**Background**

Owners of lawns up to 500 m² want grass kept short without pushing a mower or burying a boundary wire. They need a battery-powered robotic lawn mower that finds its own way, avoids obstacles and returns to its dock. We mould plastics and assemble garden appliances, 60,000 of this product a year. Metalwork is bought outside, so metal pieces should be small. Screws are driven by hand with straight drivers.

**Goals**

- Mow 500 m² within a 12-hour day, recharging included.
- Cut at least 170 mm wide. The owner can set the height from 35 to 70 mm, in steps of 10 mm or finer.
- Climb 20° slopes and cross 20 mm path edges.
- Stop the blades when the mower is lifted, and all motion when a stop control on top is pressed.
- Factory cost below €250.

**Constraints**

- At most 680 × 450 × 300 mm and 12 kg.
- 18 V supply; 100 W nominal while mowing level lawn.
- The existing dock is entered nose first and gives 21 V at 1.8 A. Its two spring clips, 237 mm above the ground, grip contacts 1.5 mm thick whose outer tips are 184 mm apart.
- Outdoors all season in sun, rain and clippings. Hosed clean: IPX6.
- Safety to IEC 60335-2-107.
- Survive a 150 N push on the nose, 100 N on the stop control, 70 N from a hand on the sensor face, and a 200 N pull where the mower is carried.
- The owner changes the blades. A workshop changes the battery and can lift off the top without exposing the main electronics to water.

The designer's answer:

**What the lawn asks**

At 12 kg on 20°, gravity pulls with 12 × 9.81 × sin 20° = 40 N. I allow 0.15 of the load for drag in grass, another 17 N. The 100 W and the cost aim rule out brute force, so every motor must earn its place.

**Decisions**

1. **Two driven rear wheels and two nose casters.** Different wheel speeds steer the mower, so there is no steering gear. Four driven wheels would grip better, but two more gearmotors add 1.6 kg, even without brakes, and too much cost. The wheels measure 218 mm over the lugs. Each needs 57 N × 0.109 m / 2 = 3.1 N m. A bought 20 W brushless motor gives 0.097 N m × 65 × 0.7 = 4.4 N m rated, 8 N m peak, and up to 0.5 m/s at light load.

2. **A stub axle carries the wheel, not the gearbox.** The 12 mm axle runs in two 6001 bearings, 16 mm between centres. The tyre's middle lies 32 mm outside the outer one. With half the limit mass on one wheel and a shock factor of 3, the load is 177 N and the outer bearing takes 177 × 48/16 = 531 N. Its static rating is above 2 kN. Flats carry the torque, and a nut clamps the wheel's sintered hub against a shoulder.

3. **A small battery and many short runs.** Five cells give 18 V × 2.5 Ah = 45 Wh, or 27 minutes at 100 W. At 0.5 m/s, with a fifth of the width lost to overlap, one run covers about 120 m². Five runs with four charges of 1.4 h at full current take about 8 h. A double pack would save dockings, but the day is long enough, so cost decides.

4. **One disc with three swinging blades.** It cuts 190 mm at 2,600 rpm, with tips at 26 m/s. A rigid bar would pass every stone's blow to the shaft; these blades fold back. A 55 W motor drives the disc directly, without belt or gears. The shield's skirt ends 3.5 mm below the cutting plane. An open front would leave a mouth 20 mm high before the blades, so ten bars hang there as deep as the skirt, 4 mm clear of the tips. They are 3 mm thick and leave gaps of 15.6 mm for standing grass.

5. **The height is set by hand.** A motor would need a driver and a sensor for a setting that rarely changes. A dial turns a drum with a 60 mm lead; 300° moves the whole cutter 50 mm, in eleven positions 5 mm apart.
   - So steep a thread runs back under load. The cutter weighs about 12 N and turns the drum with 12 × 60/2π = 115 N mm. A ball pressed by 10 N into 45° notches at 25 mm radius holds 250 N mm. Friction aside, that is enough up to 250/115 = 2.2 g; rides over edges must show whether jolts call for a stronger spring.
   - The drum lifts 106 mm behind the motor, so the carriage wants to tilt on its two rods. PTFE-lined bushes keep friction low, and one rod floats sideways so that spacing errors can't jam it.

6. **One dry box.** Tub and lid hold the main and sensor boards, motors and satellite antenna, and meet on a single 3 mm cord, squeezed by a fifth. Sealing each board and motor separately would need many more covers and connectors. The deck's leads enter through one sealed plug, so the top lifts off with the box shut. A rubber bellows closes the gap round the moving cutter.

7. **A floating skirt under a fixed shell.** If the whole shell floated, the camera and charging contacts would move with it. The skirt slides 20 mm on four posts. Two springs of 2.7 N/mm hold it forward with 16 N, rise to 124 N and absorb 1.4 J; the mower carries ½ × 10.6 × 0.5² = 1.3 J. The spinning rotors and the wheels' push add to that until the motors are cut, and the surplus strikes the stop. Whether it needs a rubber buffer has to be worked out before release. The rest of a 150 N push goes through the stop into the tub. Magnets report the movement through the tub's wall.

8. **Lift and stop signals fail safe.** Each caster stem drops 15 mm when unloaded and takes its magnet away from a Hall switch. Either down for 0.2 s cuts the blades, because a mower raised at one side or front corner can still stand on the other. A tilt sensor on the main board cuts them beyond 25°, 5° over the steepest slope. The stop key's magnets hold two further switches on, so a broken lead also stops all three motors.
   - Gear drag alone might let a stopped mower creep down a slope, and shorted windings only slow it. So each wheel motor has a brake that springs close when its current ends, also at a press of the stop key. On 20° a wheel must hold 40 N × 0.109 m / 2 = 2.2 N m; the brake's 0.1 N m × 65 holds 6.5 N m. Each is 18 mm long, which leaves 4 mm of the 40 mm between the motors.
   - A blow may land 39 mm off the key's centre. Its stem runs in a 40.8 mm tube, which at a friction of 0.3 wedges only beyond 40.8/0.6 = 68 mm.

9. **A fixed camera head.** Satellite positioning and one camera replace the wire; how well the mower finds its way, avoids obstacles and docks with them is to be tested. The lens sits 220 mm above the ground, under a hood. Ledges and a rib behind the face take a hand's push. Nickel-plated brass strips beside the head meet the dock's clips.

**Making it at 60,000 a year**

- Moulds pay for themselves, so nearly all large pieces are injection moulded, with draft and ribs in place of thick walls. Metal pieces stay small: the largest made for the mower, a caster rod, is 109 mm high.
- Shell, dial, wheel covers and stop key: ASA, for sunlight. Deck, bezel, stop yoke, camera cover and key-board cover: PC-ABS.
- Bumper, rear cover, liners and caster wheels: PP, which takes knocks.
- Tub, lid, hatch, shield, clamp ring and wheel rims: PP with 30% glass. Axle housings, carriage and disc: PA6 with 30% glass, for load. Height drum: acetal, for sliding.
- Treads: TPE, moulded onto the rims. Bellows and stem boots: moulded EPDM.
- Wheel hubs: sintered steel, because the double flat comes free from the die. Axles: turned stainless steel. Cutter hub: turned aluminium.
- Caster rods: bent from 9.5 mm bar, stem and axle in one. Blades: blanked 420 steel, hardened and ground. Charging strips: blanked brass. Springs: coiled stainless steel. Blade screws and rain studs: cold headed. Caster collars: stamped steel. Heat sink: sawn aluminium extrusion.
- Camera window, key film, gaskets and battery pad: die cut. Main seal: moulded silicone. Lamp lens: moulded PC. Boards: reflow soldered.
- Bought: wheel motors with their brakes, cutter motor, bearings, shaft seals, O-rings, battery, camera, antennas, connectors, speaker, guide rods and bushes.

**Leads**

- In the tub, the sensor, antenna and blade-motor leads lie in forks; the last has a slack loop for its 50 mm travel.
- The deck's leads run aft and loop back to the plug, so the top can be raised before it is unplugged.
- The pack plugs itself into the roof of its bay.

**Putting it together**

1. Screw both wheel drives to the tub; fit casters and boots.
2. Fit guide rods, detent, bellows, carriage with drum, cutter motor, shield and hub.
3. Fit boards, antenna, leads and seal. Close the lid with 14 screws and set the dial on its tang.
4. Build the deck with camera head, keys and strips, screw it to the shell, plug it in, and fasten this top from below.
5. Fit bumper, rear cover, battery and hatch, then wheels and disc.

For service, the blades come off from below with one screw each, and the battery hatch has four. The top needs the rear cover off, then six screws, which straight drivers reach through 10 mm holes in bumper and tub. The ways to all other screws have to be tried on the first mouldings.

**Check against the brief**

| Target | Verdict |
|---|---|
| 500 m² in 12 h | About 8 h on paper; speed in grass, turns, docking and slower charging near full to be tested |
| Cut 170 mm wide, 35 to 70 mm high | Met: 190 mm, 30 to 80 mm in 5 mm steps |
| 20° slope | Torque met, 4.4 against 3.1 N m; grip on wet grass to be tested |
| 20 mm edges | Shield clears by 6.5 mm at the lowest cut; climbing with 84 mm casters to be tested |
| Size and mass | Met: about 600 × 400 × 263 mm of 680 × 450 × 300, and 10.6 kg of 12 |
| 18 V, 100 W on level lawn | Voltage met; power to be tested. All motors at rated load draw 6.1 A, 110 W, and the open brakes 4 W, before electronics; on level lawn the wheels need less |
| Dock | Sizes met: strips at 236 to 237.5 mm, tips 184 mm apart; contact with worn treads to be tested |
| Stop and lift | Stop control provided; on 20° the brakes hold 6.5 against 2.2 N m, grip on wet grass to be tested. Lift missed at the tail, where the mower is carried: both casters stay loaded, and the blades stop only beyond 25° of tilt. Stopping times to be tested |
| IPX6, IEC 60335-2-107 | To be tested |
| A season in sun, rain and clippings | Not shown: the outer PC-ABS and PP pieces need UV-stabilised grades; weathering, heat in the shut box and clogging to be tested |
| 150, 100, 70 and 200 N | To be tested |
| Service | Met for blades and battery, with one screw each and four. The top comes off with the box shut, but the lid's socket must be ordered watertight when unplugged too |
| €250 | Not costed; pieces, moulds and labour must be priced before release. Served by hand-set height, small pack, two driven wheels and moulded pieces |

**Weak spots**

One change called for below is not in the model yet: the switch in the carrying grip.

- The disc leaves 105 mm uncut along a wall.
- The brakes hold the wheels, not the ground: whether a stopped mower slides on a wet slope has to be tested. Switched off, it can't be pushed on its wheels.
- Lifting by the tail leaves both casters loaded, and the tilt sensor takes a tail raised by less than 25° for a slope. On level ground, with the casters swung forward, the rear wheels can so rise 368 × sin 25° − 67 × (1 − cos 25°) = 149 mm while the blades run. Before release a switch in the carrying grip must cut them too. Its key, spring and magnet, and a Hall switch behind the tub's wall, have to be worked out so that neither water nor clippings stop them.
- Either caster alone cuts the blades. How often rough ground does so has to be tested.
- The shield's bars end up to 76.5 mm above the ground at the highest cut. Below them only the bumper's comb and distance keep feet away. Before release the bars must be tested to let grass in and keep feet out, a child's too.

design.py (build123d, millimetres) builds the pieces and their assembly, and ends with product, the parts list, where each made piece names the folder of its shop programs. Its other words: bodies: what moves as one, the first standing still; joins: how the copies of a body hold; joints: a tree, each at 0 in the pose drawn; holds_by: the pair that keeps a setting, or hand, or load; stops: copies that meet at the end of a range; couples: gears, screws, belts and cables; followers: pushed along until they touch; rolls: how it runs on the floor; springs: their two ends; cables: drawn only; order: each copy with the way it comes from, and how far; show: about six seconds of the product at work; along: threaded on before the wire is fixed; yearly: how many are made in a year; spec: the ratings, loads, sizes and flows of such a product; drives: what moves each axis; unit: two parts of one bought reducer or screw. Part 1 of 4:

FILE: design.py
"""Robotic lawn mower, 600 x 400 x 263 mm. The nose points to -y, its left is +x, and the rear axle lies at y = 0."""
from copy import deepcopy
from functools import cache
from math import asin, atan, copysign, cos, degrees, hypot, pi, radians, sin, tan

from build123d import *


SIDES = (1, -1)  # left, right
CUT, KEEP = Mode.SUBTRACT, Mode.INTERSECT
DRAFT = 1.0
SLOPE = tan(radians(DRAFT))


def both(points):
    """The points and their mirror images across the centre line."""
    return [(side * p[0], *p[1:]) for p in points for side in SIDES]


def closed(half):
    """An outline from its left half."""
    return [*half, *[(-x, y) for x, y in reversed(half) if x]]


def polar(r, count, start=0):
    return [(r * cos(radians(start + k * 360 / count)), r * sin(radians(start + k * 360 / count))) for k in range(count)]


# Running gear
AXLE_Z = 109
TYRE_X, TYRE_W, TYRE_R, RIM_R = 142, 40, 98.5, 95
LUGS, LUG_BASE = 20, 7
COVER_R, COVER_DOME_R, COVER_EDGE_H, COVER_H, COVER_WALL = 87, 81, 6.5, 12, 2.5
VANES, VANE_R, VANE_HUB, VANE_TILT, RING_PITCH, COVER_TURN = 6, 77, 11, 4.5, 3.2, 20
CASTER_X, CASTER_Y, CASTER_R, CASTER_W = 124, -318, 42, 54
TRAIL, CASTER_DROP = 25, 15

# Shell. A row: angle on the wheel arch, flank crease, shoulder, crown (y, z), bulge of the lower and upper flank, blend of crease and shoulder
SHELL_WALL, SHELL_Z, TAIL_Y = 3.2, 130, 149
ARCH_R, ARCH_RIM = 124, 10
RIM_PLANE = (176.5, -0.15, -0.065)  # x of the arch's rim over the axle's line at the floor, and its slopes in y and z
RIM_TUCK, RIM_FLARE = (20, 120, 24), 3.5  # behind the axle the rim draws in (from y, to y, by so much), and its foot flares out
SHELL_ROWS = [
    (130, (190, -353, 130), (150, -410, 130), (-432, 130), 2, 5, 18, 14),
    (140, (187, -346, 140), (149, -405, 140), (-427, 140), 2, 5, 14, 13),
    (20, (179, -311, 159), (146, -388, 161), (-408, 162), 1, 4, 6, 9),
    (28, (171, -272, 182), (142, -362, 185), (-379, 186), 0, 2, 3, 5),
    (37, (163, -221, 207), (136, -316, 208), (-331, 213), -2, 1, 2, 4),
    (47, (155, -168, 224), (130, -254, 229), (-262, 234), -4, 1, 2, 4),
    (59, (146, -108, 235), (124, -172, 243), (-175, 246), -6, 1, 2, 4),
    (73, (135, -50, 240), (117, -85, 248.5), (-86, 249.5), -5, 0, 3, 3),
    (90, (124, 0, 242), (112, -8, 250), (-8, 251), 0, 0, 5, 2.5),
    (107, (118, 42, 239), (110.5, 50, 251.5), (50, 252), 0, 0, 7, 2.5),
    (123, (115, 78, 228), (110, 104, 252), (104, 252.5), 0, 0, 8, 2.5),
    (136, (115, 105, 209), (110, 162, 252.5), (162, 253), 0, 0, 7, 2.5),
    (148, (116, 123, 186), (110, 215, 250), (215, 250.5), 0, 0, 6, 2.5),
    (160, (118, 136, 159), (113, 245, 205), (246, 205), 0, 0, 5, 2.5),
    (-130, (120, 143, 130), (119, 255, 130), (256, 130), 0, 0, 5, 2.5),
]
OPENING = [(88, -373.2), (128, -365), (116, -222), (102, -20), (101.5, 170)]  # the deck's place in the shell, at the nose's height
OPENING_Z, OPENING_CORNER, SEAM = 190, 19, 0.4
EAR_Z, FRONT_EAR_Z, EAR_T = 222, 196, 3
EARS = [(100, -300, FRONT_EAR_Z), (84, -130, EAR_Z), (84, 70, EAR_Z)]
LINER_X, LINER_WALL, LINER_Z, LINER_SCREWS = 109.5, 2.5, (155, 167), [(84, -42), (84, 30)]
LINER_EDGE = [(178.5, -130), (171, -86, 200), (156, 0, 300), (149, 37, 100), (126, 91, 80), (120.5, 107, 40), (119, 130)]  # in plan, inside the arch's rim

# Deck and hood. A row: y and z on the centre line, y and z at the side
DECK_WALL, DECK_HALF, DECK_TAIL = 2.8, 135, 146
DECK_ROWS = [(-408, 162, -391, 161), (-379, 186, -364, 185), (-331, 213, -316, 208), (-262, 234, -253, 228.5), (-175, 246, -171, 242), (-86, 249.3, -85, 246.5),
             (-8, 249.5, -8, 246.5), (55, 248, 55, 245), (100, 243, 100, 240), (135, 234, 135, 231), (165, 222, 165, 219)]
HOOD_ROWS = [(-420, 249.5), (-300, 251), (-150, 252.5), (-30, 253), (55, 251.5), (100, 245.5), (135, 234.5), (165, 219)]
HOOD_HALF, HOOD_CROWN, HOOD_Z, CHEEK_LEAN, HOOD_SEAM_Y = 76.5, 2.5, 250, 5, -26
HOOD_NOSE, HOOD_CORNER_Y, CHEEK_FOOT = -401, -397, (-371.5, 191)
PANEL = [(88, -358), (122, -346), (114, -262), (91, -190)]
PANEL_DEPTH, PANEL_RIBS, PANEL_RIB_PITCH = 3.5, 13, 7.5
BADGE_Y, BADGE_D, GROOVE = -324.5, 54, (0.8, 0.5)  # the round field on the hood, and the seams' width and depth
TRAY_HALF, KEY_TRAY_Y, KEY_TRAY_Z, DIAL_TRAY_Z = 41.5, (-277, -151), 247, 245
DIAL_Y, DIAL_R, DIAL_TRAY, DIAL_BAR, DIAL_TOP = -74, 26, 82, (13, 40), 263
STOP_Y, STOP_SIZE, STOP_TOP, STOP_TRAVEL, STOP_WELL_Z = -254.5, (79, 41), 257, 6, 236
STUD_X, STUD_Y, STUD_Z, STUD_D, STUD_HEAD, STUD_L = 8, -134, 251.5, 11, (3.4, 0.8), 12
STUD_NECK = (4.2, 2.4)  # square, so that the stud can't turn with its nut
KEY_Y, KEY_PITCH, KEY_D, DISPLAY_Y, DISPLAY, FILM_T = -166, 23, 16, -200, (58, 30), 0.25
STRIP_Z, STRIP_T, STRIP_Y, STRIP_L, STRIP_X, STRIP_ROOT = 236, 1.52, -353, 78, 92, 78.5

# Camera head
FACE_Y, FACE_Z, FACE_LEAN, BEZEL_WALL, BEZEL_FOOT = -373, 191, 14, 2.4, 186
WINDOW_HALF, WINDOW_T = 45, 1
LENS_X, LENS_Z = -17, 220.5
BROW_HALF, BROW_Y, BROW_Z, BROW_WALL, LED_PITCH, LED_Z = 27, -397, (233, 243.5), 1.5, 8, 238
GRILLE_X, GRILLE_Z, GRILLE_PITCH, GRILLE_HOLES, GRILLE_D = 60, 217.5, (2.7, 4.6), (8, 7), 1.5

# Bumper. A row: plan point of the lower edge, of the crease with its height, and of the upper edge
BUMPER_HALF, BUMPER_WALL, BUMPER_Z, BUMPER_TOP, BUMPER_TRAVEL = 200, 3.8, 59, 126.5, 20
BUMPER_ROWS = [
    ((0, -449), (0, -443, 105), (0, -429)),
    ((50, -447.5), (50, -441, 105), (48, -427)),
    ((85, -444.5), (85, -438, 105), (82, -423.5)),
    ((102, -442.5), (102, -436, 104), (98, -421.5)),
    ((120, -440), (120, -435, 96), (114, -418.5)),
    ((138, -435.5), (138, -431.5, 87), (129, -414.5)),
    ((153, -429.5), (152, -426, 84), (142, -409)),
    ((167, -418), (165, -415, 84), (154, -399)),
    ((181, -402), (179, -400, 84), (168, -385)),
    ((193, -382), (191, -381, 84), (179, -369)),
    ((199.5, -360), (197.5, -360, 84), (186, -350)),
    ((BUMPER_HALF, -330), (198.5, -330, 84), (188, -325)),
    ((BUMPER_HALF, -270), (198.5, -270, 84), (187.5, -268)),
    ((199.5, -190), (198, -190, 84), (186.5, -190)),
    ((199, -90), (197.5, -90, 84), (185, -90)),
]
BUMPER_END = [(-108, 50), (-113, 94), (-116, 97), (-125, 97), (-135, 128), (-60, 128), (-60, 50)]  # side view of its ends at the wheels
GUARD = [(-196, 83), (-176, 97), (-100, 97)]  # where the upright band steps up
RECESS = [(135, 50), (96, 92)]  # front view of the fluted recess
FLUTE_EDGE = [(128, 50), (108, 72)]  # its lower edge, a plain wall without a return flange
RECESS_DEPTH, FLUTE_DEPTH, FLUTE_PITCH, TEETH, TOOTH_PITCH, TOOTH_Z, TOOTH_T = 0.7, 0.9, 6, 9, 24, 56, 2.5
BEZEL_LUGS, BEZEL_LUG_Z = both([(61, -364)]), (233, 236)
LEDGE_X, LEDGE_Z, BEZEL_RIB = 75, 192, (2, 192)  # ledges behind the bezel's foot, and the thickness and height of the rib between them
BEZEL_RIB_DEPTHS = [(20, 14), (54, 3), (72, 3)]  # deepest in the middle, shallow where the driver passes
LAMP_Y, LAMP_SCREWS, CAMERA_Y, CAMERA_SCREWS = -376, (LENS_X - 31, LENS_X + 31), -364, (LENS_X - 12, LENS_X + 12)
STRIP_SCREWS, STRIP_HOLE = [(66, -346), (66, -328)], 4.5
STOP_POSTS, STOP_WALL, STOP_GUIDE, STOP_RIB_X = both([(24, 0)]), 2.2, (231, 248), 14
STOP_SKIRT_Z, STOP_STEM, STOP_TUBE_Z = 245, (15, 2), 208  # the key's hollow stem runs 40 mm in a tube, so that a blow on one end can't wedge it
STOP_DRAIN, STOP_DRAIN_X = (7, 30), 35.5  # slots under both ends of the key
STOP_MAGNETS, STOP_MAGNET, YOKE_Z = both([(10, -220)]), (5, 2), (223.7, 226.7)
CASE_WALL, GROMMET = 2, (10, 4)  # the covers that seal the key board and the camera; a grommet's hole and cable
PANEL_CASE, PANEL_CASE_Y, PANEL_CASE_Z, PANEL_EAR_T = (85.4, 79.4), -189.5, (220.8, 242.2), 3.5
PANEL_SCREWS, PANEL_GROMMET, PANEL_RECESS = both([(50, -160), (50, -218)]), (11.5, 230.1), (16, -213, 228.5)  # the recess is the yoke's room
CAMERA_CASE, CAMERA_CASE_Z, CAMERA_CASE_Y = (75.2, 38.4), 225.7, -349
TANG, DIAL_SKIRT, DIAL_STEP = (8.4, 16), 26.5, 3.3  # the drum's end in the dial, and the skirt whose step keeps the dial under the deck
WHEEL_WEB, WHEEL_HUB, AXLE_D, AXLE_FLATS = 2, 24, 12, 10
SEAT_D, SEAT_FLATS, HUB_BODY, HUB_HEX, HUB_HEX_Z, SPOKE_Z = 10, 8.4, 16, 22, (5.5, 20), 23  # the wheel's seat on the axle, and its steel hub
CASTER_BEARING, CASTER_CAP_D = 9, 28  # where the 608 bearing starts in a half
WELD_LIP, WELD_R, WELD_TAPER = 2.5, (12.6, 40.5), 15  # tapered lips at hub and tread centre the halves, and melt as one is spun on the other
PILOT = {2.2: 1.76, 2.9: 2.32, 4.2: 3.36}  # holes for thread-forming screws

# Tub and lid
TUB = [(142, -370, 28), (142, -178, 20), (96, -128, 20), (96, 112, 20)]  # the left half of the room, at the rim
TUB_WALL, TUB_DRAFT, RIM_Z, FLANGE = 3.5, 1.5, 150, 17
FLOOR_Z, SUMP_Z, SUMP_Y = 104, 68, -50
LID_WALL, LID_Z, LID_NOSE_Z, LID_HALF, LID_RAMP = 3.3, 218, 174, 94, (-258, -228, 210, -190)
SCREW_RING, SCREW_GLAND = (4.5, 1), (6.8, 0.8)  # an O-ring, squeezed by a fifth, seals each screw that holds a motor
TAIL_SCREWS, TOWER_ROOF, DRIVER_D = both([(54, 132)]), 3.4, 10  # the deck's tail is held from outside the seal; a hole for the screwdriver
SEAL_OUT, SEAL_D, SEAL_GROOVE = 4.6, 3, (3.7, 1.2)
LID_SCREWS = both([(76, -382), (142, -370), (154, -268), (154, -195), (108, -85), (108, 70), (35, 124)])
SHELL_SCREWS = both([(20, -394), (166, -290)])
BUMPER_POSTS, POST_D, POST_FOOT = both([(164, -335), (164, -165)]), 8, BUMPER_TOP - BUMPER_WALL - 0.02
POST_SLOT, POST_PLAY = 9.2, 0.35
BUMPER_SPRING_X, SPRING_SEAT_Y, SPRING_Z, BUMPER_COIL = 56, -411, BUMPER_TOP - BUMPER_WALL / 2, (16, 1.6)
BUMPER_MAGNETS, PILLAR_Z, BUMPER_MAGNET, LIFT_MAGNET = both([(155, -312)]), 138, (4.5, 16, 3), (4.5, 16, 6)
REAR_SCREWS, REAR_Z, REAR_END = both([(72, 132)]), (88, 98), [(40, 80), (98, 80), (84, 130), (40, 130)]
BAY, BAY_Y, BAY_TOP, PACK = (80, 46), 73, 132.5, (76, 42, 60)
HATCH, HATCH_SCREWS, HATCH_GASKET, GASKET_T, PAD_T = (100, 80), both([(28, BAY_Y - 34), (28, BAY_Y + 34)]), 2, 3, 9
PACK_PLUG, PLUG_BLOCK, PLUG_Z = (-20, 88.5), (20, 6), (124.5, 143)
PLUG_SCREWS = [(PACK_PLUG[0] + side * 16, PACK_PLUG[1]) for side in SIDES]
CABLE_FORKS = [(80, -95, 150, 6), (-74, -280, 121, 4), (-80, -120, 121, 4), (68, -280, 121, 1.4), (68, -120, 121, 1.4)]  # where a cable lies, and its diameter
SOCKET_Y, SOCKET_HOLE, SOCKET_FLANGE, VENT = -12, 20, (46, 30, 3), (0, 92)  # one sealed socket takes all of the deck's leads through the lid
SOCKET_SCREWS, DECK_PLUG, LEADS_Z = both([(19, SOCKET_Y)]), (26, 22), 236
GNSS_Y, GNSS_Z, GNSS_SCREWS = -312, 156, [(29, -283), (-29, -341)]

# Wheel drives (z runs outward along the axle, from the tub's pad)
PAD_X, PAD_SCREWS, GEAR_SCREWS = 108, [(u * 20, v * 35) for u in SIDES for v in SIDES], polar(22, 4, 45)
GEAR_D, GEAR_L, GEAR_RATIO, DRIVE_MOTOR_D, DRIVE_MOTOR_L, MOTOR_FLANGE = 52, 46, 65, 42, 42, 3
BRAKE_D, BRAKE_L = 34, 18  # on the rear of each wheel motor; springs close it
HOUSING_PLATE, HOUSING_T, HOUSING_L, AXLE_BEARINGS, AXLE_SEAL = (66, 84), 4, 34.3, (2, 18), 28
HOUSING_BORE, HOUSING_SHOULDER = 28, AXLE_BEARINGS[1] + 8
AXLE_START, AXLE_COLLAR, AXLE_END = -14, 15, 73

# Casters
ROD_D, ROD_BEND, ROD_OUT, ROD_Z, STEM_TOWER, ROD_SEAT, ROD_CHAMFER = 9.525, 13, 40, 85, 130, 7.98, 0.5  # 3/8 inch rod, with a seat for the 608 bearings
# The swivel bush closes as it is pressed in, and still lets the stem drop by its own weight
SWIVEL_BUSH, GUIDE_BUSH = (9.78, 11.906, 9.5, 17.4, 1.2), (8.08, 10, 9.5, 15, 1)  # bore, outside, length, flange and its thickness
SWIVELS = both([(CASTER_X, CASTER_Y - TRAIL)])
COLLAR, COLLAR_BORE, ROD_THREAD = (16, 1.9), 9.7, 11
TOWER_D, BOOT_H, BOOT_GRIP, BOOT_WALL = 20.4, 29, 7, 1.4

# Cutter (z is measured from the cutting plane)
CUT_Y, CUT_HEIGHT, CUT_RANGE, CUT_D = -180, 55, (30, 80), 190
BLADE, BLADE_PIVOT, BLADES = (35, 18, 0.61), 69.5, 3
DISC_R, DISC_Z, DISC_T, HUB_SCREWS = 80, 4, 3, polar(13, 3, 60)
SHIELD_R, SHIELD_Z, CUP_Z, CUP_R, CUP_WALL, CUP_FLOOR, CARRIAGE_TOP = 104, 16.6, 21, 32, 3, 4.5, 124
SHIELD_EDGE, SHIELD_MOUTH = -3.5, [(SHIELD_R + 1, -77), (55, -105, 60)]  # the skirt ends below the blades
SHIELD_BARS, BAR_PITCH, BAR_T, BAR_DEPTH = 10, 18.6, 3, 6  # in the front, to keep feet out and let the standing grass in
CUT_MOTOR_D, CUT_MOTOR_L, CUT_MOTOR_SCREWS, CUT_PILOT = 48, 58, polar(18, 4, 45), (16, 1.5)  # its pilot enters the bore of the shaft's seal
WELL_R, WELL_Z, CLAMP_R, WELL_SCREWS = 46, 127, 54.5, [(x, y + CUT_Y) for x, y in polar(57, 6, 30)]
GUIDES, GUIDE_D, GUIDE_L, GUIDE_Z = both([(54, -118)]), 8, 107, (117, 205)
DRUM_R, DRUM_BORE, DRUM_Z, DRUM_FLANGE, JOURNAL_D = 20, 15.5, (126, 207), 30, 20
LEAD, THREAD_DEPTH, THREAD_FLANK, NUT_H, NUT_ARC = 60, 2.6, 35, 17, 46
CLICKS, CLICK, DETENT_R, NOTCH, BALL_D = 11, 30, 25, 2.4, 6

# Boards
PCB = 1.6
MAIN_BOARD, MAIN_Y, MAIN_Z, MAIN_SCREWS = (160, 126), 21, 142, both([(45, -35), (72, 76)])
MODULE, MODULE_Y, SINK, SINK_FOOT, SINK_SCREWS = (40, 40, 4), 22, (60, 44, 22), 8, both([(26, 22)])
SENSOR_BOARD, SENSOR_Y, SENSOR_Z, SENSOR_SCREWS = (279, 35), -313.5, 144, both([(78, -310)])
LIFT_SENSOR, BUMP_SENSOR = (CASTER_X, CASTER_Y - TRAIL + 14), (137.3, -300)
KEY_BOARD, KEY_BOARD_Z, KEY_BOARD_SCREWS = (77, 70), 232.1, both([(34, -159), (34, -220)])
LAMP_BOARD, LAMP_Z, LENS_BAR = (68, 10.4), 237, (26, 6)
SPEAKER_AT, SPEAKER = (56, 22), (28, 6)  # on the back of the bezel's face
# Where the leads plug in, and how high each socket stands
MAIN_PLUGS = {"battery": (8, 75, 11), "left motor": (70, 40, 7), "right motor": (-70, 40, 7), "cutter motor": (70, 6, 11), "sensors": (-70, -30, 6),
              "deck": (47, -24, 9.6), "antenna": (33.5, -6, 2)}
KEY_PLUGS, SENSOR_PLUG, LAMP_PLUG = ((9, -182), (20, -182)), (-55, -313, 6), (2, LAMP_Z, 4)
RADIO_AT, WIFI_AT = (-58, 76), (-68, 4)


# ---------------------------------------------------------------- sketches and bodies that the pieces share

def outline(points, plane=Plane.XY, grow=0):
    """A face through corners (u, v) or (u, v, radius), with its sides moved out by grow."""
    corners = [Vector(p[0], p[1]) for p in points]
    turn = 1 if sum(a.cross(b).Z for a, b in zip(corners, corners[1:] + corners[:1])) > 0 else -1
    ends, arcs = [], []
    for k, p in enumerate(points):
        come, go = (corners[k] - corners[k - 1]).normalized(), (corners[(k + 1) % len(points)] - corners[k]).normalized()
        out = (come + go).cross(Vector(0, 0, turn)) / (1 + come.dot(go))
        at, convex = corners[k] + out * grow, 1 if come.cross(go).Z * turn > 0 else -1
        r = max(p[2] + convex * grow, 0.2) if len(p) > 2 else 0
        run = r * tan(radians(come.get_angle(go)) / 2)
        ends.append((at - come * run, at + go * run))
        arcs.append([Edge.make_tangent_arc(ends[-1][0], come, ends[-1][1])] if r else [])
    sides = [[Edge.make_line(a[1], b[0])] if (a[1] - b[0]).length > 1e-6 else [] for a, b in zip(ends, ends[1:] + ends[:1])]
    face = Face(Wire([edge for arc, side in zip(arcs, sides) for edge in arc + side]))
    return plane * (face if face.normal_at().Z > 0 else -face)


def oblong(width, length, r=0, x=0, y=0):
    """The corners of a rounded rectangle."""
    return [(x + u * width / 2, y + v * length / 2, r)[:3 if r else 2] for u, v in ((-1, -1), (1, -1), (1, 1), (-1, 1))]


def level(z):
    return Plane.XY.offset(z)


def prism(points, z0, z1, draft=0, grow=0, plane=Plane.XY):
    """The outline at z0 carried to z1; with draft it narrows on the way."""
    start = outline(points, plane.offset(z0), grow)
    if not draft:
        return Solid.extrude(start, plane.z_dir * (z1 - z0))
    end = outline(points, plane.offset(z1), grow - abs(z1 - z0) * tan(radians(draft)))
    return Solid.make_loft([start.outer_wire(), end.outer_wire()], ruled=True)


def across(points, half=300, grow=0):
    """A side view (y, z), carried right across the mower."""
    return prism(points, -half, half, grow=grow, plane=Plane.YZ)


def section(points):
    """A half section (r, z), to be revolved about z."""
    return outline(points, Plane.XZ)


def spun(points, places=((0, 0),)):
    """Round features of that half section, upright at each place."""
    solid = Solid.revolve(section(points), 360, Axis.Z)
    return [Pos(*place) * solid for place in places]


def pegs(places, d, z0, z1, draft=0):
    """Round bosses or core pins of diameter d at z0, which narrow toward z1."""
    return spun([(0, z0), (d / 2, z0), (d / 2 - abs(z1 - z0) * tan(radians(draft)), z1), (0, z1)], places)


def pilots(places, screw, z0, z1):
    """Cored holes for thread-forming screws, from the mouth at z0."""
    way, r = copysign(1, z1 - z0), PILOT[screw] / 2
    return spun([(0, z0 - way * 0.2), (r + 0.5, z0 - way * 0.2), (r, z0 + way * 0.3), (r - abs(z1 - z0) * SLOPE * 0.6, z1), (0, z1)], places)


def block(x0, x1, y0, y1, z0, z1):
    return Pos(min(x0, x1), min(y0, y1), min(z0, z1)) * Solid.make_box(abs(x1 - x0), abs(y1 - y0), abs(z1 - z0))


def crowned(rows, half, inset, floor):
    """A body under a roof that is crowned across. Rows: y and z on the centre line, y and z at x = half."""
    profiles = []
    for x, k in ((-half, 2), (0, 0), (half, 2)):
        line = [Vector(x, *row[k:k + 2]) for row in rows]
        roof = Edge.make_spline(line)
        line = [p + roof.tangent_at(p).cross(Vector(inset, 0, 0)) for p in line]
        runs = [sum(hypot(b[0] - a[0], b[1] - a[1]) for a, b in zip(rows[:n], rows[1:])) for n in range(len(rows))]
        feet = [line[-1], Vector(x, line[-1].Y, floor), Vector(x, line[0].Y, floor), line[0]]
        profiles.append(Wire([Edge.make_spline(line, parameters=runs), *(Edge.make_line(a, b) for a, b in zip(feet, feet[1:]))]))
    return Solid.make_loft(profiles)


# ---------------------------------------------------------------- shell

def shell_net():
    """For each row, from the left arch over the crown to the right one: corner, control point, corner, and so on."""
    net = []
    for angle, crease, shoulder, crown, low, high, *_ in SHELL_ROWS:
        rim = []
        for r in (ARCH_R - ARCH_RIM, ARCH_R + ARCH_RIM):
            flat = abs(angle) == crease[2]  # the first two rows and the last lie level, and give their height
            z = crease[2] if flat else AXLE_Z + r * sin(radians(angle))
            y = -(r * r - (z - AXLE_Z) ** 2) ** 0.5 * angle / abs(angle) if flat else -r * cos(radians(angle))
            t = min(max((y - RIM_TUCK[0]) / (RIM_TUCK[1] - RIM_TUCK[0]), 0), 1)
            rim.append(Vector(RIM_PLANE[0] + RIM_PLANE[1] * y + RIM_PLANE[2] * z - RIM_TUCK[2] * t * t * (3 - 2 * t) + RIM_FLARE * (angle < 0), y, z))
        crease, shoulder = Vector(crease), Vector(shoulder)
        half = [*rim, (rim[1] + crease) / 2 + (low, 0, 0), crease, (crease + shoulder) / 2 + (high, -high / 2, 0), shoulder]
        net.append([*half, Vector(0, 2 * crown[0] - shoulder.Y, 2 * crown[1] - shoulder.Z), *(Vector(-p.X, p.Y, p.Z) for p in reversed(half))])
    return net


def inset_net(net, inset):
    """The net moved into the body; level rows stay level, and the open ends run on past the edge."""
    moved = []
    for i, row in enumerate(net[1:], 1):
        moved.append([])
        for j, p in enumerate(row):
            along = (net[min(i + 1, len(net) - 1)][j] - p).normalized() + (p - net[max(i - 1, 1)][j]).normalized() if 1 < i < len(net) - 1 else net[min(i + 1,
                len(net) - 1)][j] - net[max(i - 1, 1)][j]
            normals = [along.cross(b - a).normalized() for a, b in ((row[max(j - 1, 0)], row[max(j, 1)]), (row[min(j, len(row) - 2)], row[min(j + 1, len(row) - 1)]))]
            q = p - (normals[0] + normals[1]) * inset / (1 + normals[0].dot(normals[1]))
            z = {1: p.Z, len(net) - 1: p.Z - inset}.get(i)
            moved[-1].append(q if z is None else q + along * (z - q.Z) / along.Z)
    drop = 1 + inset / (net[1][0].Z - net[0][0].Z)
    return [[q + (a - b) * drop for q, a, b in zip(moved[0], net[0], net[1])], *moved]


def shell_section(row, blends):
    """Rim, lower flank, upper flank and crown, with blends along crease and shoulder."""
    spans = [Edge.make_bezier(*row[j:j + 3]) for j in range(1, 11, 2)]
    cuts = [0, *blends, *reversed(blends), 0]
    spans = [e.trim(a / e.length, 1 - b / e.length) for e, a, b in zip(spans, cuts, cuts[1:])]
    edges = [Edge.make_line(row[0], row[1]), spans[0]]
    for before, corner, after in zip(spans, row[3:11:2], spans[1:]):
        edges += [Edge.make_bezier(before @ 1, corner, after @ 0), after]
    return Wire([*edges, Edge.make_line(row[-2], row[-1]), Edge.make_line(row[-1], row[0])])


def tail(y, top, r, inset):
    """All that lies ahead of a drafted rear face with a rounded top corner."""
    return across([(-500, 100), (y + (top - 100) * SLOPE, 100), (y, top, r), (y - 40, top + 1), (-500, top + 40)], grow=-inset)


@cache
def shell_body(inset=0):
    wires = [shell_section(row, sizes[-2:]) for row, sizes in zip(inset_net(shell_net(), inset), SHELL_ROWS)]
    faces = [*Solid.make_loft(wires[:2]).faces(), *Solid.make_loft(wires[1:]).faces()]
    between = SHELL_ROWS[1][0]
    faces = [f for f in faces if not all(abs(v.Z - between) < 1e-3 for v in f.vertices())]
    with BuildPart() as body:
        add(Solid(Shell(faces)).fix())
        add(tail(TAIL_Y, 253.5, 8, inset), mode=KEEP)
    return body.part


def opening(grow=0):
    """The room for the deck: it widens upward."""
    nose, corner, waist, hip, end = OPENING
    half = [(*nose, 170), (*corner, OPENING_CORNER), (*waist, 6000), (*hip, 2500), end]
    return prism([*half, *[(-p[0], *p[1:]) for p in reversed(half)]], 280, 110, DRAFT, grow + (280 - OPENING_Z) * SLOPE)


def above_inner_wall(rise=0):
    """All that lies above the lower edge of the shell's inner wall."""
    edge = [(-400, 178), (-345, 178), (-314, FRONT_EAR_Z), (-286, FRONT_EAR_Z), (-190, EAR_Z), (85, EAR_Z), (126, 208), (140, 120), (200, 120)]
    return across([*[(y, z + rise) for y, z in edge], (200, 300), (-400, 300)])


def arch(grow=0):
    return Plane.YZ * pegs([(0, AXLE_Z)], 2 * (ARCH_R + grow), -260, 260)[0]


@cache
def make_shell():
    with BuildPart() as room:
        add(shell_body(SHELL_WALL))
        add(opening(SHELL_WALL) & above_inner_wall(), mode=CUT)
        add(pegs(SHELL_SCREWS, 7.4, RIM_Z, 200, -0.6), mode=CUT)
    with BuildPart() as shell:
        add(shell_body())
        add([opening(), room.part, arch()], mode=CUT)
        add([prism(oblong(50, 16, 5, x + copysign(18, x), y), z + 0.1, z + EAR_T) & opening(SHELL_WALL - 1) for x, y, z in both(EARS)])
        add([*(Compound(pilots(SHELL_SCREWS, 4.2, RIM_Z, 200)) & shell_body(SHELL_WALL / 2 + 0.6)).solids(), *pegs(both(EARS), 4.6, -1, 5)], mode=CUT)
    return shell.part


def fender_cone(grow):
    """The room of a wheel; it widens outward."""
    return Plane.YZ * pegs([(0, AXLE_Z)], 2 * (ARCH_R + grow), LINER_X - 1, 260, -DRAFT)[0]


def liner_room():
    """Inside the arch's rim, and above the lid's flange."""
    return prism([(LINER_X, -130), *LINER_EDGE, (LINER_X, 130)], 100, 260) & prism(oblong(300, 120, y=LINER_Z[0] + 60), LINER_X - 1, 200, DRAFT, plane=Plane.YZ)


@cache
def make_left_liner():
    """The black lining of a wheel arch: a side plate, a fender, and two forked tabs that lie on the lid."""
    face = LINER_X + LINER_WALL
    with BuildPart() as liner:
        add(fender_cone(LINER_WALL))
        add(liner_room(), mode=KEEP)
        add([fender_cone(0) & block(face, 300, -150, 150, 0, 300), fender_cone(-0.5) & block(0, 300, -150, 150, 0, LINER_Z[1])], mode=CUT)
        add([prism(oblong(16, 3, 0, y, LID_Z + 1.5), x - 6, face - 1, -0.5, -0.12, Plane.YZ) for x, y in LINER_SCREWS])
        add([prism(oblong(12, 3.3, 1.6, x - 4.3, y), LID_Z - 1, LID_Z + 4) for x, y in LINER_SCREWS], mode=CUT)
    return liner.part


@cache
def make_right_liner():
    with BuildPart() as liner:
        add(make_left_liner().mirror(Plane.YZ))
    return liner.part


# ---------------------------------------------------------------- deck

@cache
def dome(inset):
    return crowned(DECK_ROWS, DECK_HALF, inset, 120 - inset)


@cache
def hood_roof(inset):
    return crowned([(y, z, y, z - HOOD_CROWN * (100 / HOOD_HALF) ** 2) for y, z in HOOD_ROWS], 100, inset, 170 - inset)


def ahead_of_cheeks(grow=0):
    """All that lies before the cheeks' slanted edges."""
    y, z = CHEEK_FOOT
    run = (y - HOOD_CORNER_Y) / (245 - z)
    return across([(y + 30 * run, z - 30), (y - 53 * run, z + 53), (-450, z + 53), (-450, z - 30)], 95, grow)


def hood(inset):
    """The camera hood and the raised back that it runs into."""
    lean = tan(radians(CHEEK_LEAN))
    with BuildPart() as body:
        add(hood_roof(inset))
        add(prism([(-HOOD_HALF, 160), (HOOD_HALF, 160), (HOOD_HALF, -430), (-HOOD_HALF, -430)], 160, 260, CHEEK_LEAN, (HOOD_Z - 160) * lean - inset), mode=KEEP)
        if not inset:
            add(prism([(0, HOOD_NOSE - 0.5, 1000), (90, HOOD_CORNER_Y + 0.7), (90, -440), (-90, -440), (-90, HOOD_CORNER_Y + 0.7)], 235, 265), mode=CUT)
            add(ahead_of_cheeks(), mode=CUT)
    return body.part


def trays(inset):
    """What is sunk into the hood's top: the dial's tray, the keys' tray and the stop key's well."""
    y0, y1 = KEY_TRAY_Y
    return [prism(oblong(2 * TRAY_HALF + 5, DIAL_TRAY + 5, 9, y=DIAL_Y), 256, DIAL_TRAY_Z - inset, 35, inset * 1.2),
            prism(oblong(2 * TRAY_HALF, y1 - y0, 6, y=(y0 + y1) / 2), 256, KEY_TRAY_Z - inset, 3, inset + 0.4),
            prism(oblong(*STOP_SIZE, 5, y=STOP_Y), 250, STOP_WELL_Z - inset, DRAFT, inset + 0.6)]


def panels(inset):
    corners = [(*p, r) for p, r in zip(PANEL, (2, 3, 200, 0.8))]
    left = prism(corners, 170, 260, grow=inset) - dome(PANEL_DEPTH + inset)
    return [left, left.mirror(Plane.YZ)]


@cache
def deck_body(inset=0):
    with BuildPart() as body:
        add(dome(inset))
        add(panels(inset), mode=CUT)
        if not inset:
            add(opening(-SEAM), mode=KEEP)
        add(hood(inset))
        add([*trays(inset), block(-200, 200, -500, 200, 0, SHELL_Z - inset)], mode=CUT)
        add(tail(DECK_TAIL, 300, 8, inset), mode=KEEP)
    return body.part


def panel_ribs():
    """Two rows of slanted ribs in each sunken panel."""
    ribs = []
    for k in range(PANEL_RIBS):
        y = -347 + k * PANEL_RIB_PITCH
        split_x, outer_x = 106 - k * 0.55, 119.5 - k * 0.72
        for x0, x1 in ((93 - k * 0.1, split_x - 1.2), (split_x + 1.2, outer_x)):
            y0, y1 = y + (x0 - 93) * 0.5, y + (x1 - 93) * 0.5
            ribs.append(prism([(x0, y0), (x1, y1), (x1, y1 + 3), (x0, y0 + 3)], 180, 250))
    left = (Compound(ribs) & ((dome(1.5) & block(90, 123, -350, -235, 175, 255)) - dome(PANEL_DEPTH + 1))).solids()
    return [*left, *(rib.mirror(Plane.YZ) for rib in left)]


def strip_rail():
    """The rail on the left cheek that holds a charging strip."""
    return prism(oblong(STRIP_L + 2, 8, 3, STRIP_Y + 3, STRIP_Z + STRIP_T / 2), HOOD_HALF - 0.5, HOOD_HALF + 7, 8, plane=Plane.YZ)


def strip_slot():
    """A groove along the rail for the strip's blade, and a slot through the cheek for its tongue."""
    (_, y0), (_, y1) = STRIP_SCREWS
    high, z = STRIP_T + 0.3, STRIP_Z + STRIP_T / 2
    groove = prism(oblong(STRIP_L + 0.6, high + 0.2, 0, STRIP_Y, z), STRIP_ROOT - 0.3, HOOD_HALF + 9, -DRAFT, plane=Plane.YZ)
    return groove + prism(oblong(y1 - y0 + 12.6, high, 0, (y0 + y1) / 2, z), HOOD_HALF - 4, STRIP_ROOT - 0.3, -DRAFT, plane=Plane.YZ)


def bezel_back(z):
    """The y of the bezel's back at that height."""
    return FACE_Y - (z - FACE_Z) * tan(radians(FACE_LEAN)) + BEZEL_WALL / cos(radians(FACE_LEAN))


def bezel_ledges():
    """Inside each cheek, behind the bezel's foot"""
    foot, knee = bezel_back(BEZEL_FOOT) + 0.03, bezel_back(LEDGE_Z) + 0.03
    side = across([(foot, BEZEL_FOOT), (foot + 2, BEZEL_FOOT), (foot + 2.5, 240), (knee - 0.5, 240), (knee, LEDGE_Z)])
    left = side & prism(oblong(20, 20, x=LEDGE_X + 10, y=foot), BEZEL_FOOT, 240, -0.6) & hood(DECK_WALL / 2)
    return [left, left.mirror(Plane.YZ)]


def hood_marks():
    """The seam across the hood, those along the console, and the round field."""
    (width, depth), y0, y1 = GROOVE, KEY_TRAY_Y[1] - 6, DIAL_Y - DIAL_TRAY / 2 + 6
    marks = [prism(oblong(2 * HOOD_HALF + 0.2, width, y=HOOD_SEAM_Y), 245, 256), *pegs([(0, BADGE_Y)], BADGE_D, 245, 256),
             *(prism(oblong(width, y1 - y0, x=side * TRAY_HALF, y=(y0 + y1) / 2), 245, 256) for side in SIDES)]
    return [mark - hood_roof(depth) for mark in marks]


STOP_TUBE_TOP = STOP_TOP - STOP_WALL - STOP_TRAVEL  # the key's roof stops on it, while its skirt stays clear of the well's floor


@cache
def make_deck():
    strip_top = STRIP_Z + STRIP_T
    with BuildPart() as room:
        add(deck_body(DECK_WALL))
        add([*(pegs([(x, y)], 8, z + EAR_T, 255, -0.5)[0] for x, y, z in both(EARS)), *pegs(BEZEL_LUGS, 6, BEZEL_LUG_Z[1], 255, -0.5),
             *pegs(both(STRIP_SCREWS), 9, strip_top, 255, -0.5), *pegs(TAIL_SCREWS, 8, LID_Z, 255, -0.5), *pegs(PANEL_SCREWS, 6, PANEL_CASE_Z[1], 255, -0.5),
             *pegs(KEY_BOARD_SCREWS, 5.8, KEY_BOARD_Z + PCB, 246, -0.5), prism(oblong(2 * STUD_X + 14, 14, 6, y=STUD_Y), STUD_Z - 3.5, 255)], mode=CUT)
    with BuildPart() as deck:
        add(deck_body())
        add(room.part, mode=CUT)
        (low, high), waist, posts = STOP_GUIDE, STOP_WELL_Z - DECK_WALL / 2, [(x, STOP_Y) for x, _ in STOP_POSTS]
        add([*panel_ribs(), *bezel_ledges(), strip_rail(), strip_rail().mirror(Plane.YZ), *pegs(posts, 10, waist, low, DRAFT), *pegs(posts, 10, waist, high, DRAFT),
             *(tube for end in (STOP_TUBE_Z, STOP_TUBE_TOP) for tube in pegs([(0, STOP_Y)], STOP_STEM[0] + 5, waist, end, 0.6))])
        studs = both([(STUD_X, STUD_Y)])
        ticks = [Pos(0, DIAL_Y) * Rot(0, 0, k * CLICK) * prism(oblong(1.6, 5.5, y=-DIAL_R - 5.5), DIAL_TRAY_Z - 0.5, DIAL_TRAY_Z + 1)
                 for k in range(-(CLICKS // 2), CLICKS // 2 + 1)]
        add([*ticks, *hood_marks(), *seat([(0, DIAL_Y)], 2 * DIAL_R + 1, DIAL_TRAY_Z - DECK_WALL, 250, 1),
             prism(oblong(2 * STUD_X + STUD_D + 1, STUD_D + 1, STUD_D / 2 + 0.4, y=STUD_Y), STUD_Z, 256, -6),
             *(prism(oblong(STUD_NECK[0], STUD_NECK[0], 0, *at), 245, STUD_Z + 1, -0.6, 0.1) for at in studs),
             *pegs([(k * KEY_PITCH, KEY_Y) for k in (-1, 0, 1)], KEY_D, 240, 250), prism(oblong(*DISPLAY, 2, y=DISPLAY_Y), 240, 250),
             *(prism(oblong(*STOP_DRAIN, 3, side * STOP_DRAIN_X, STOP_Y), low, STOP_WELL_Z + 1) for side in SIDES),
             *pegs([(0, STOP_Y)], STOP_STEM[0] + 0.45, STOP_TOP - STOP_WALL, STOP_TUBE_Z - 1, 0.5),
             *spun([(0, low - 1), (3.45, low - 1), (3.35, waist), (3.5, high + 1), (0, high + 1)], posts), strip_slot(), strip_slot().mirror(Plane.YZ),
             *(pilots([(x, y)], 4.2, z + EAR_T, 255)[0] & dome(DECK_WALL - 0.6 + PANEL_DEPTH * (z == FRONT_EAR_Z)) for x, y, z in both(EARS)),
             *pilots(TAIL_SCREWS, 4.2, LID_Z, LID_Z + 13), *pilots(PANEL_SCREWS, 2.9, PANEL_CASE_Z[1], PANEL_CASE_Z[1] + 7),
             *pilots(BEZEL_LUGS, 2.9, BEZEL_LUG_Z[1], 245),
             *pegs(both(STRIP_SCREWS), 4.95, 235, strip_top + 7.6), *pilots(KEY_BOARD_SCREWS, 2.9, KEY_BOARD_Z + PCB, 244)], mode=CUT)
    return deck.part


# ---------------------------------------------------------------- bumper

def bumper_line(k, inset):
    """The lower edge (0), the crease (1) or the upper edge (2), from the right wheel round the nose to the left."""
    half = [Vector(*row[k][:2], row[1][2] if k == 1 else (BUMPER_Z, 0, BUMPER_TOP)[k]) for row in BUMPER_ROWS]
    line = [*(Vector(-p.X, p.Y, p.Z) for p in half[:0:-1]), *half]
    ways = [((p - a).normalized() if p != a else Vector()) + ((b - p).normalized() if p != b else Vector())
            for a, p, b in zip([line[0], *line], line, [*line[1:], line[-1]])]
    return [p + Vector(-w.Y, w.X).normalized() * inset for p, w in zip(line, ways)]


@cache
def bumper_body(inset=0):
    low, crease, top = (bumper_line(k, inset) for k in range(3))
    steps = [(b - a).length for a, b in zip(bumper_line(1, 0), bumper_line(1, 0)[1:])]
    runs = [sum(steps[:n]) for n in range(len(low))]
    low = [p + (p - q) * inset / (q.Z - p.Z) for p, q in zip(low, crease)]
    top = [p + (q - p) * inset / (p.Z - q.Z) for p, q in zip(top, crease)]
    wires = [Wire([Edge.make_spline(line, parameters=runs), Edge.make_line(line[-1], line[0])]) for line in (low, crease, top)]
    (y0, z0), (y1, z1), (y2, _) = GUARD
    face = [(170, 70), (197.6 - inset, 70), (197 - inset, z1 + 1), (170, z1 + 1)]
    guard = prism(face, 80, 210, plane=Plane.XZ) & across([(y0 - 12, z0 - 8.4), (y1, z1, 6), (y2 + 20, z1), (y2 + 20, z0 - 8.4)], grow=-inset)
    with BuildPart() as body:
        add(Solid.make_loft(wires, ruled=True))
        add([guard, guard.mirror(Plane.YZ)])
    return body.part


def front_view(half, r, grow=0):
    """An arch in the nose, seen from the front."""
    (x0, z0), (x1, z1) = half
    return prism([(x0, z0), (x1, z1, r), (-x1, z1, r), (-x0, z0)], 405, 470, grow=grow, plane=Plane.XZ)


def flutes():
    """Upright grooves in the recess's floor."""
    count = 2 * (RECESS[0][0] // FLUTE_PITCH)
    strips = [block(x - 1.4, x + 1.4, -470, -405, 50, 100) for k in range(count) for x in [(k - (count - 1) / 2) * FLUTE_PITCH]]
    return (Compound(strips) & (front_view(RECESS, 18, -0.2) - bumper_body(RECESS_DEPTH + FLUTE_DEPTH))).solids()


def teeth():
    """Every fourth land between the flutes runs on as a rib of the comb."""
    solids = []
    for k in range(TEETH):
        x = (k - TEETH // 2) * TOOTH_PITCH
        y = -446.4 + x * x / 1600
        blade = prism(oblong(TOOTH_T, 40, x=x, y=y + 12), TOOTH_Z - 1, BUMPER_TOP, -0.5)
        solids.append(blade & across([(y - 0.4, BUMPER_TOP), (y + 0.4, TOOTH_Z, 1.5), (y + 18, TOOTH_Z, 2), (y + 25, BUMPER_TOP)]))
    return (Compound(solids) & (bumper_body(BUMPER_WALL / 2) + block(-110, 110, -450, -400, 50, FLUTE_EDGE[1][1] + 0.5))).solids()


def bumper_windows():
    """In the top flange: the room for the tub, the notches with a tongue for each spring, the guide slots, and ways to the shell's screws."""
    (side, nose, r), seat = TUB[0], SPRING_SEAT_Y
    front, x = round(nose - TUB_WALL + (RIM_Z - BUMPER_TOP) * tan(radians(TUB_DRAFT)) - BUMPER_TRAVEL, 1), BUMPER_SPRING_X
    gap, tongue = BUMPER_COIL[0] / 2 + 4, BUMPER_COIL[0] / 2 - BUMPER_COIL[1] - 0.4
    notch = [(x - gap, front), (x - gap, seat), (x - tongue, seat), (x - tongue, seat + 17, 3), (x + tongue, seat + 17, 3), (x + tongue, seat), (x + gap, seat),
             (x + gap, front)]
    half = [*notch, (side + 8, front, r + 4), (side + 8, -60)]
    z0, z1 = BUMPER_TOP - BUMPER_WALL - 0.5, BUMPER_TOP + 1
    return [prism([*half, *[(-p[0], *p[1:]) for p in reversed(half)]], z0 - 30, z1), *pegs(SHELL_SCREWS, DRIVER_D, z0, z1),
            *(prism(oblong(POST_SLOT, POST_D + BUMPER_TRAVEL + 0.54, POST_D / 2 - 0.1, x, y - BUMPER_TRAVEL / 2 - 0.25), z0, z1) for x, y in BUMPER_POSTS)]


@cache
def make_bumper():
    with BuildPart() as bumper:
        add(bumper_body())
        add([bumper_body(BUMPER_WALL), front_view(RECESS, 18) - bumper_body(RECESS_DEPTH), front_view(FLUTE_EDGE, 6), across(BUMPER_END)], mode=CUT)
        add(flutes(), mode=CUT)
        add(teeth())
        add(pegs(BUMPER_MAGNETS, 9, BUMPER_TOP - 1, PILLAR_Z, DRAFT))
        add([*bumper_windows(), *pilots(BUMPER_MAGNETS, 4.2, PILLAR_Z, BUMPER_TOP - 1)], mode=CUT)
    return bumper.part


# ---------------------------------------------------------------- wheels (z runs outward along the axle, from the tyre's inner side)

def rim_profile():
    """The rim's outer face, on which the tread is moulded."""
    return [(RIM_R - (TYRE_W - 3) * SLOPE, 0), (RIM_R, TYRE_W - 3)]


def double_flat(d, flats, z0, z1):
    return pegs([(0, 0)], d, z0, z1)[0] & block(-flats / 2, flats / 2, -d, d, z0, z1)


def round_the_rim(points, angle):
    return [Rot(0, 0, 18 + 72 * k - angle / 2) * Solid.revolve(section(points), angle, Axis.Z) for k in range(5)]

def rim_windows():
    """Under each ledge, for the steel that forms it."""
    return round_the_rim([(87.8, -1), (92.3, -1), (91.85, TYRE_W - 6.5), (88.6, TYRE_W - 6.5)], 10)


def hub_hexagon(z0, z1):
    return prism([(x, y, 1.5) for x, y in polar(HUB_HEX / 2 / cos(radians(30)), 6)], z0, z1)


def hub_bore(z0, z1):
    return double_flat(SEAT_D + 0.08, SEAT_FLATS + 0.08, z0, z1)


def hub_blank():
    """A hexagon that the rim is moulded round, and a round end toward the axle's shoulder and toward the nut"""
    return hub_hexagon(*HUB_HEX_Z) + pegs([(0, 0)], HUB_BODY, WHEEL_WEB, WHEEL_WEB + WHEEL_HUB)


@cache
def make_wheel_hub():
    with BuildPart() as hub:
        add(hub_blank())
        add(hub_bore(0, TYRE_W), mode=CUT)
    return hub.part


@cache
def make_wheel_rim():
    web, top, boss = WHEEL_WEB + 3.5, TYRE_W - 3, HUB_HEX / 2 + 4.3
    with BuildPart() as rim:
        revolve(section([(0, WHEEL_WEB), (84, WHEEL_WEB), (85.5, 0), *rim_profile(), (91.9, top), (91.25, 3.5), (87, 3.5), (85.5, web),
                         (boss + 0.3, web), (boss, SPOKE_Z), (0, SPOKE_Z)]), Axis.Z)
        add(spun([(46.6, web - 1), (49.4, web - 1), (49, 24), (47, 24)]))
        add([Rot(0, 0, 36 * k) * prism([(8, -1.4), (92.5, -1.4), (92.5, 1.4), (8, 1.4)], 3, SPOKE_Z, DRAFT) for k in range(10)])  # spokes
        add(round_the_rim([(92.5, top - 0.2), (91.85, top - 0.2), (91.2, top - 2.5), (91.2, top - 3.5), (92.5, top - 3.5)], 9))  # ledges for the cover's bead
        add([*rim_windows(), hub_blank()], mode=CUT)
    return rim.part


@cache
def make_tyre():
    mid, edge = TYRE_W / 2, TYRE_R - 0.3
    with BuildPart() as tyre:
        revolve(section([*rim_profile(), (RIM_R, TYRE_W), (edge - 0.6, TYRE_W), (edge, TYRE_W - 0.6), (TYRE_R, mid), (edge, 0.6), (edge - 0.6, 0)]), Axis.Z)
        wedge = [(TYRE_R - 2, -LUG_BASE * 0.6), (AXLE_Z, -0.6), (AXLE_Z, 0.6), (TYRE_R - 2, LUG_BASE * 0.6)]
        for row, end in enumerate((TYRE_W - 1.2, 1.2)):
            add([Rot(0, 0, (k + 0.5 + row / 2) * 360 / LUGS) * prism(wedge, mid, end, 0.6) for k in range(LUGS)])
    return tyre.part


def cover_height(r):
    return 2.6 + COVER_H - (COVER_H - COVER_EDGE_H) * (r / COVER_DOME_R) ** 2


def dome_section(reach, drop, rest):
    """The cover's dome, lowered by drop, closed through the other corners."""
    roof = Edge.make_tangent_arc((0, 0, cover_height(0) - drop), (1, 0, 0), (reach, 0, cover_height(reach) - drop)).trim(0.06, 1)
    corners = [roof @ 1, *(Vector(r, 0, z) for r, z in rest), Vector(0, 0, (roof @ 0).Z), roof @ 0]
    return Face(Wire([roof, *(Edge.make_line(p, q) for p, q in zip(corners, corners[1:]))]))


def vane_cuts(inset):
    """Six ramps that sink clockwise; outside, every other one is finely ringed."""
    reach, turn = VANE_R + 12, 360 / VANES
    floor = Solid.revolve(dome_section(reach, 0.5 + inset, [(reach, 30), (0, 30)]), 360, Axis.Z).rotate(Axis.Z, 180)
    step, hub = radians(turn), VANE_HUB + inset
    apex = Vector(hub * tan(step / 2), -hub)
    far = [apex + Vector(cos(a), sin(a)) * 130 for a in (0, step)]
    wedge = prism([(apex.X, apex.Y), *[(p.X, p.Y) for p in far]], 22, -8, 6, 0.4) & pegs([(0, 0)], 2 * (VANE_R + inset + 1.5), 22, -8, 6)[0]
    hinge = Axis((apex.X, apex.Y, cover_height(40)), (cos(step), sin(step), 0))
    plain, rings = wedge & floor.rotate(hinge, VANE_TILT), []
    for r in [] if inset else [20 + k * RING_PITCH for k in range(17)]:
        z, margin = cover_height(r) - 0.5, degrees(1.8 / r)
        groove = Solid.revolve(section([(r - 0.7, z - 0.45), (r + 0.7, z - 0.45), (r + 0.7, z + 0.3), (r - 0.7, z + 0.3)]), turn - 2 * margin, Axis.Z)
        rings.append(groove.rotate(Axis.Z, margin - degrees(asin(hub / r))).rotate(hinge, VANE_TILT))
    ringed = plain.fuse(*rings) if rings else plain
    return [Rot(0, 0, k * turn) * deepcopy(plain if k % 2 else ringed) for k in range(VANES)]


@cache
def cover_body(inset=0):
    """z = 0 under the brim; a bead on the skirt snaps into the rim."""
    if inset:
        foot = [(COVER_R - inset * 0.4, 2.6 - inset), (91 - inset, 2.6 - inset), (91.2 - inset, -14), (0, -14)]
    else:
        foot = [(COVER_R, 2.6), (RIM_R - 0.4, 2.6), (RIM_R - 0.3, 0), (91, 0), (91, -3.6), (91.7, -3.6), (91.7, -4.4), (90.4, -9), (0, -9)]
    with BuildPart() as body:
        revolve(dome_section(COVER_DOME_R - inset * 0.4, inset, foot), Axis.Z)
        for cut in vane_cuts(inset):
            add(cut, mode=CUT)
    return body.part


@cache
def make_wheel_cover():
    with BuildPart() as cover:
        add(cover_body())
        add(cover_body(COVER_WALL), mode=CUT)
    return cover.part


# ---------------------------------------------------------------- casters

def caster_half(shoulder):
    """z = 0 at the seam. The web under the bearing's shoulder keeps the spacer on the axis."""
    side, seat = CASTER_W / 2, CASTER_BEARING
    with BuildPart() as half:
        with BuildSketch(Plane.XZ):
            with BuildLine():
                tread = TangentArc((CASTER_R, 0), (CASTER_R - 2.2, side - 8), tangent=(-SLOPE, 1))
                corner = TangentArc(tread @ 1, (CASTER_R - 11, side), tangent=tread % 1)
                Polyline(corner @ 1, (CASTER_CAP_D / 2 + 0.2, side), (CASTER_CAP_D / 2 + 0.15, side - 1.6), (11.6, side - 1.6), (11.47, seat + 9), (11.29, seat + 8),
                         (11.21, shoulder), (9.5, shoulder), (9, shoulder - 0.8), (5.9, shoulder - 0.8), (5.9, shoulder - 3),
                         (10.6, shoulder - 3), (10.7, 0), (13.9, 0), (14.4, side - 5), (16, side - 3.5), (CASTER_R - 11, side - 3.5))
                bend = RadiusArc((CASTER_R - 11, side - 3.5), (CASTER_R - 5.6, side - 8.5), 5.8)
                wall = RadiusArc(bend @ 1, (CASTER_R - 3.5, 0), 110)
                Line(wall @ 1, tread @ 0)
            make_face()
        revolve(axis=Axis.Z)
        rib = prism(oblong(40, 2.7, x=25), side, WELD_LIP + 1,
                    0.7) & spun([(13, 0), (CASTER_R - 2, 0), (CASTER_R - 4, side - 8), (CASTER_R - 6, side - 3.8), (CASTER_R - 11, side - 2.5), (13, side - 2.5)])[0]
        crush = prism([(10.955, seat - 1), (12, seat - 1), (12, seat + 7.8), (11.4, seat + 7.8), (10.955, seat + 6.8)], -0.8, 0.8, plane=Plane.XZ)
        add([*(Rot(0, 0, 30 + 60 * k) * rib for k in range(6)), *(Rot(0, 0, 45 * k) * crush for k in range(8))])  # ribs, and crush ribs for the bearing
        add([Rot(0, 0, 60 * k) * prism(oblong(3.5, 6, x=22), side + 1, side - 1.2) for k in range(6)], mode=CUT)
    return half.part


@cache
def make_caster_half():
    """It has the rebates, whose floors trap the flash, and its bearing locates the wheel. The 0.3 that the weld melts off the seam is left out"""
    depth, lean = WELD_LIP + 0.5, tan(radians(WELD_TAPER))
    with BuildPart() as half:
        add(caster_half(CASTER_BEARING))
        add([ring for r in WELD_R for ring in spun([(r - 2.4, -1), (r + lean, -1), (r - depth * lean, depth), (r - 2.4, depth)])], mode=CUT)
    return half.part


@cache
def make_caster_lip_half():
    """It has the lips. Its bearing goes home on the spacer, 0.5 short of the shoulder."""
    tip = WELD_LIP * tan(radians(WELD_TAPER))
    with BuildPart() as half:
        add(caster_half(CASTER_BEARING - 0.5))
        add([ring for r in WELD_R for ring in spun([(r - 1.8, 0), (r, 0), (r - tip, -WELD_LIP), (r - 1.75, -WELD_LIP)])])
    return half.part


@cache
def make_caster_cap():
    with BuildPart() as cap:
        revolve(section([(6.5, 0), (CASTER_CAP_D / 2 - 0.4, 0), (CASTER_CAP_D / 2, -0.4), (CASTER_CAP_D / 2, -1.6), (11.58, -1.6), (11.48, -5.5), (11.1, -6), (10, -6),
                         (9.9, -1.6), (6.5, -1.6)]), Axis.Z)
    return cap.part


# ---------------------------------------------------------------- camera head

FACE = Plane((0, FACE_Y, FACE_Z), x_dir=(1, 0, 0), z_dir=(0, -cos(radians(FACE_LEAN)), -sin(radians(FACE_LEAN))))


def behind_face(front, back):
    """The slab between two depths behind the bezel's face."""
    return FACE * block(-100, 100, -30, 90, -front, -back)


def along_y(solids):
    """Features drawn as (x, z) and -y, turned into place."""
    return [Plane.XZ * s for s in solids]


def brow_outline():
    low, top = BROW_Z
    return [(LENS_X - BROW_HALF, top, 0.8), (LENS_X - BROW_HALF, low + 4.5, 2), (LENS_X - 14, low, 40), (LENS_X + 14, low, 40), (LENS_X + BROW_HALF, low + 4.5, 2),
            (LENS_X + BROW_HALF, top, 0.8)]


def led_places():
    return [(LENS_X + k * LED_PITCH, LED_Z + 0.3) for k in (-1, 0, 1)]


def grille_holes():
    """Only those in front of the sealed speaker go through"""
    (nx, nz), (px, pz), speaker = GRILLE_HOLES, GRILLE_PITCH, FACE.from_local_coords((*SPEAKER_AT, 0))
    places = both([(GRILLE_X + (i - (nx - 1) / 2) * px, GRILLE_Z + (j - (nz - 1) / 2) * pz) for i in range(nx) for j in range(nz)])
    depth = lambda x, z: 8 if hypot(x - speaker.X, z - speaker.Z) < SPEAKER[0] / 2 - 3.5 else 1.2
    return [pegs([(x, z)], GRILLE_D, -FACE_Y + (z - FACE_Z) * tan(radians(FACE_LEAN)) - depth(x, z), 395)[0] for x, z in places]


def camera_case(grow, draft=DRAFT, back=0):
    """The camera cover's outside, grown by so much, from the bezel's face to the cover's rear."""
    return prism(oblong(*CAMERA_CASE, 2.8, LENS_X, CAMERA_CASE_Z), 388, -CAMERA_CASE_Y + back, draft, grow, Plane.XZ)


@cache
def make_camera_cover():
    """Glued to the bezel's back, it seals the camera and the lamp board"""
    with BuildPart() as cover:
        add(camera_case(0))
        add([camera_case(-CASE_WALL, back=CASE_WALL), behind_face(-30, BEZEL_WALL),
             *along_y(pegs([(LENS_X, LENS_Z)], GROMMET[0], -CAMERA_CASE_Y - 1, -CAMERA_CASE_Y + CASE_WALL + 1))], mode=CUT)
    return cover.part
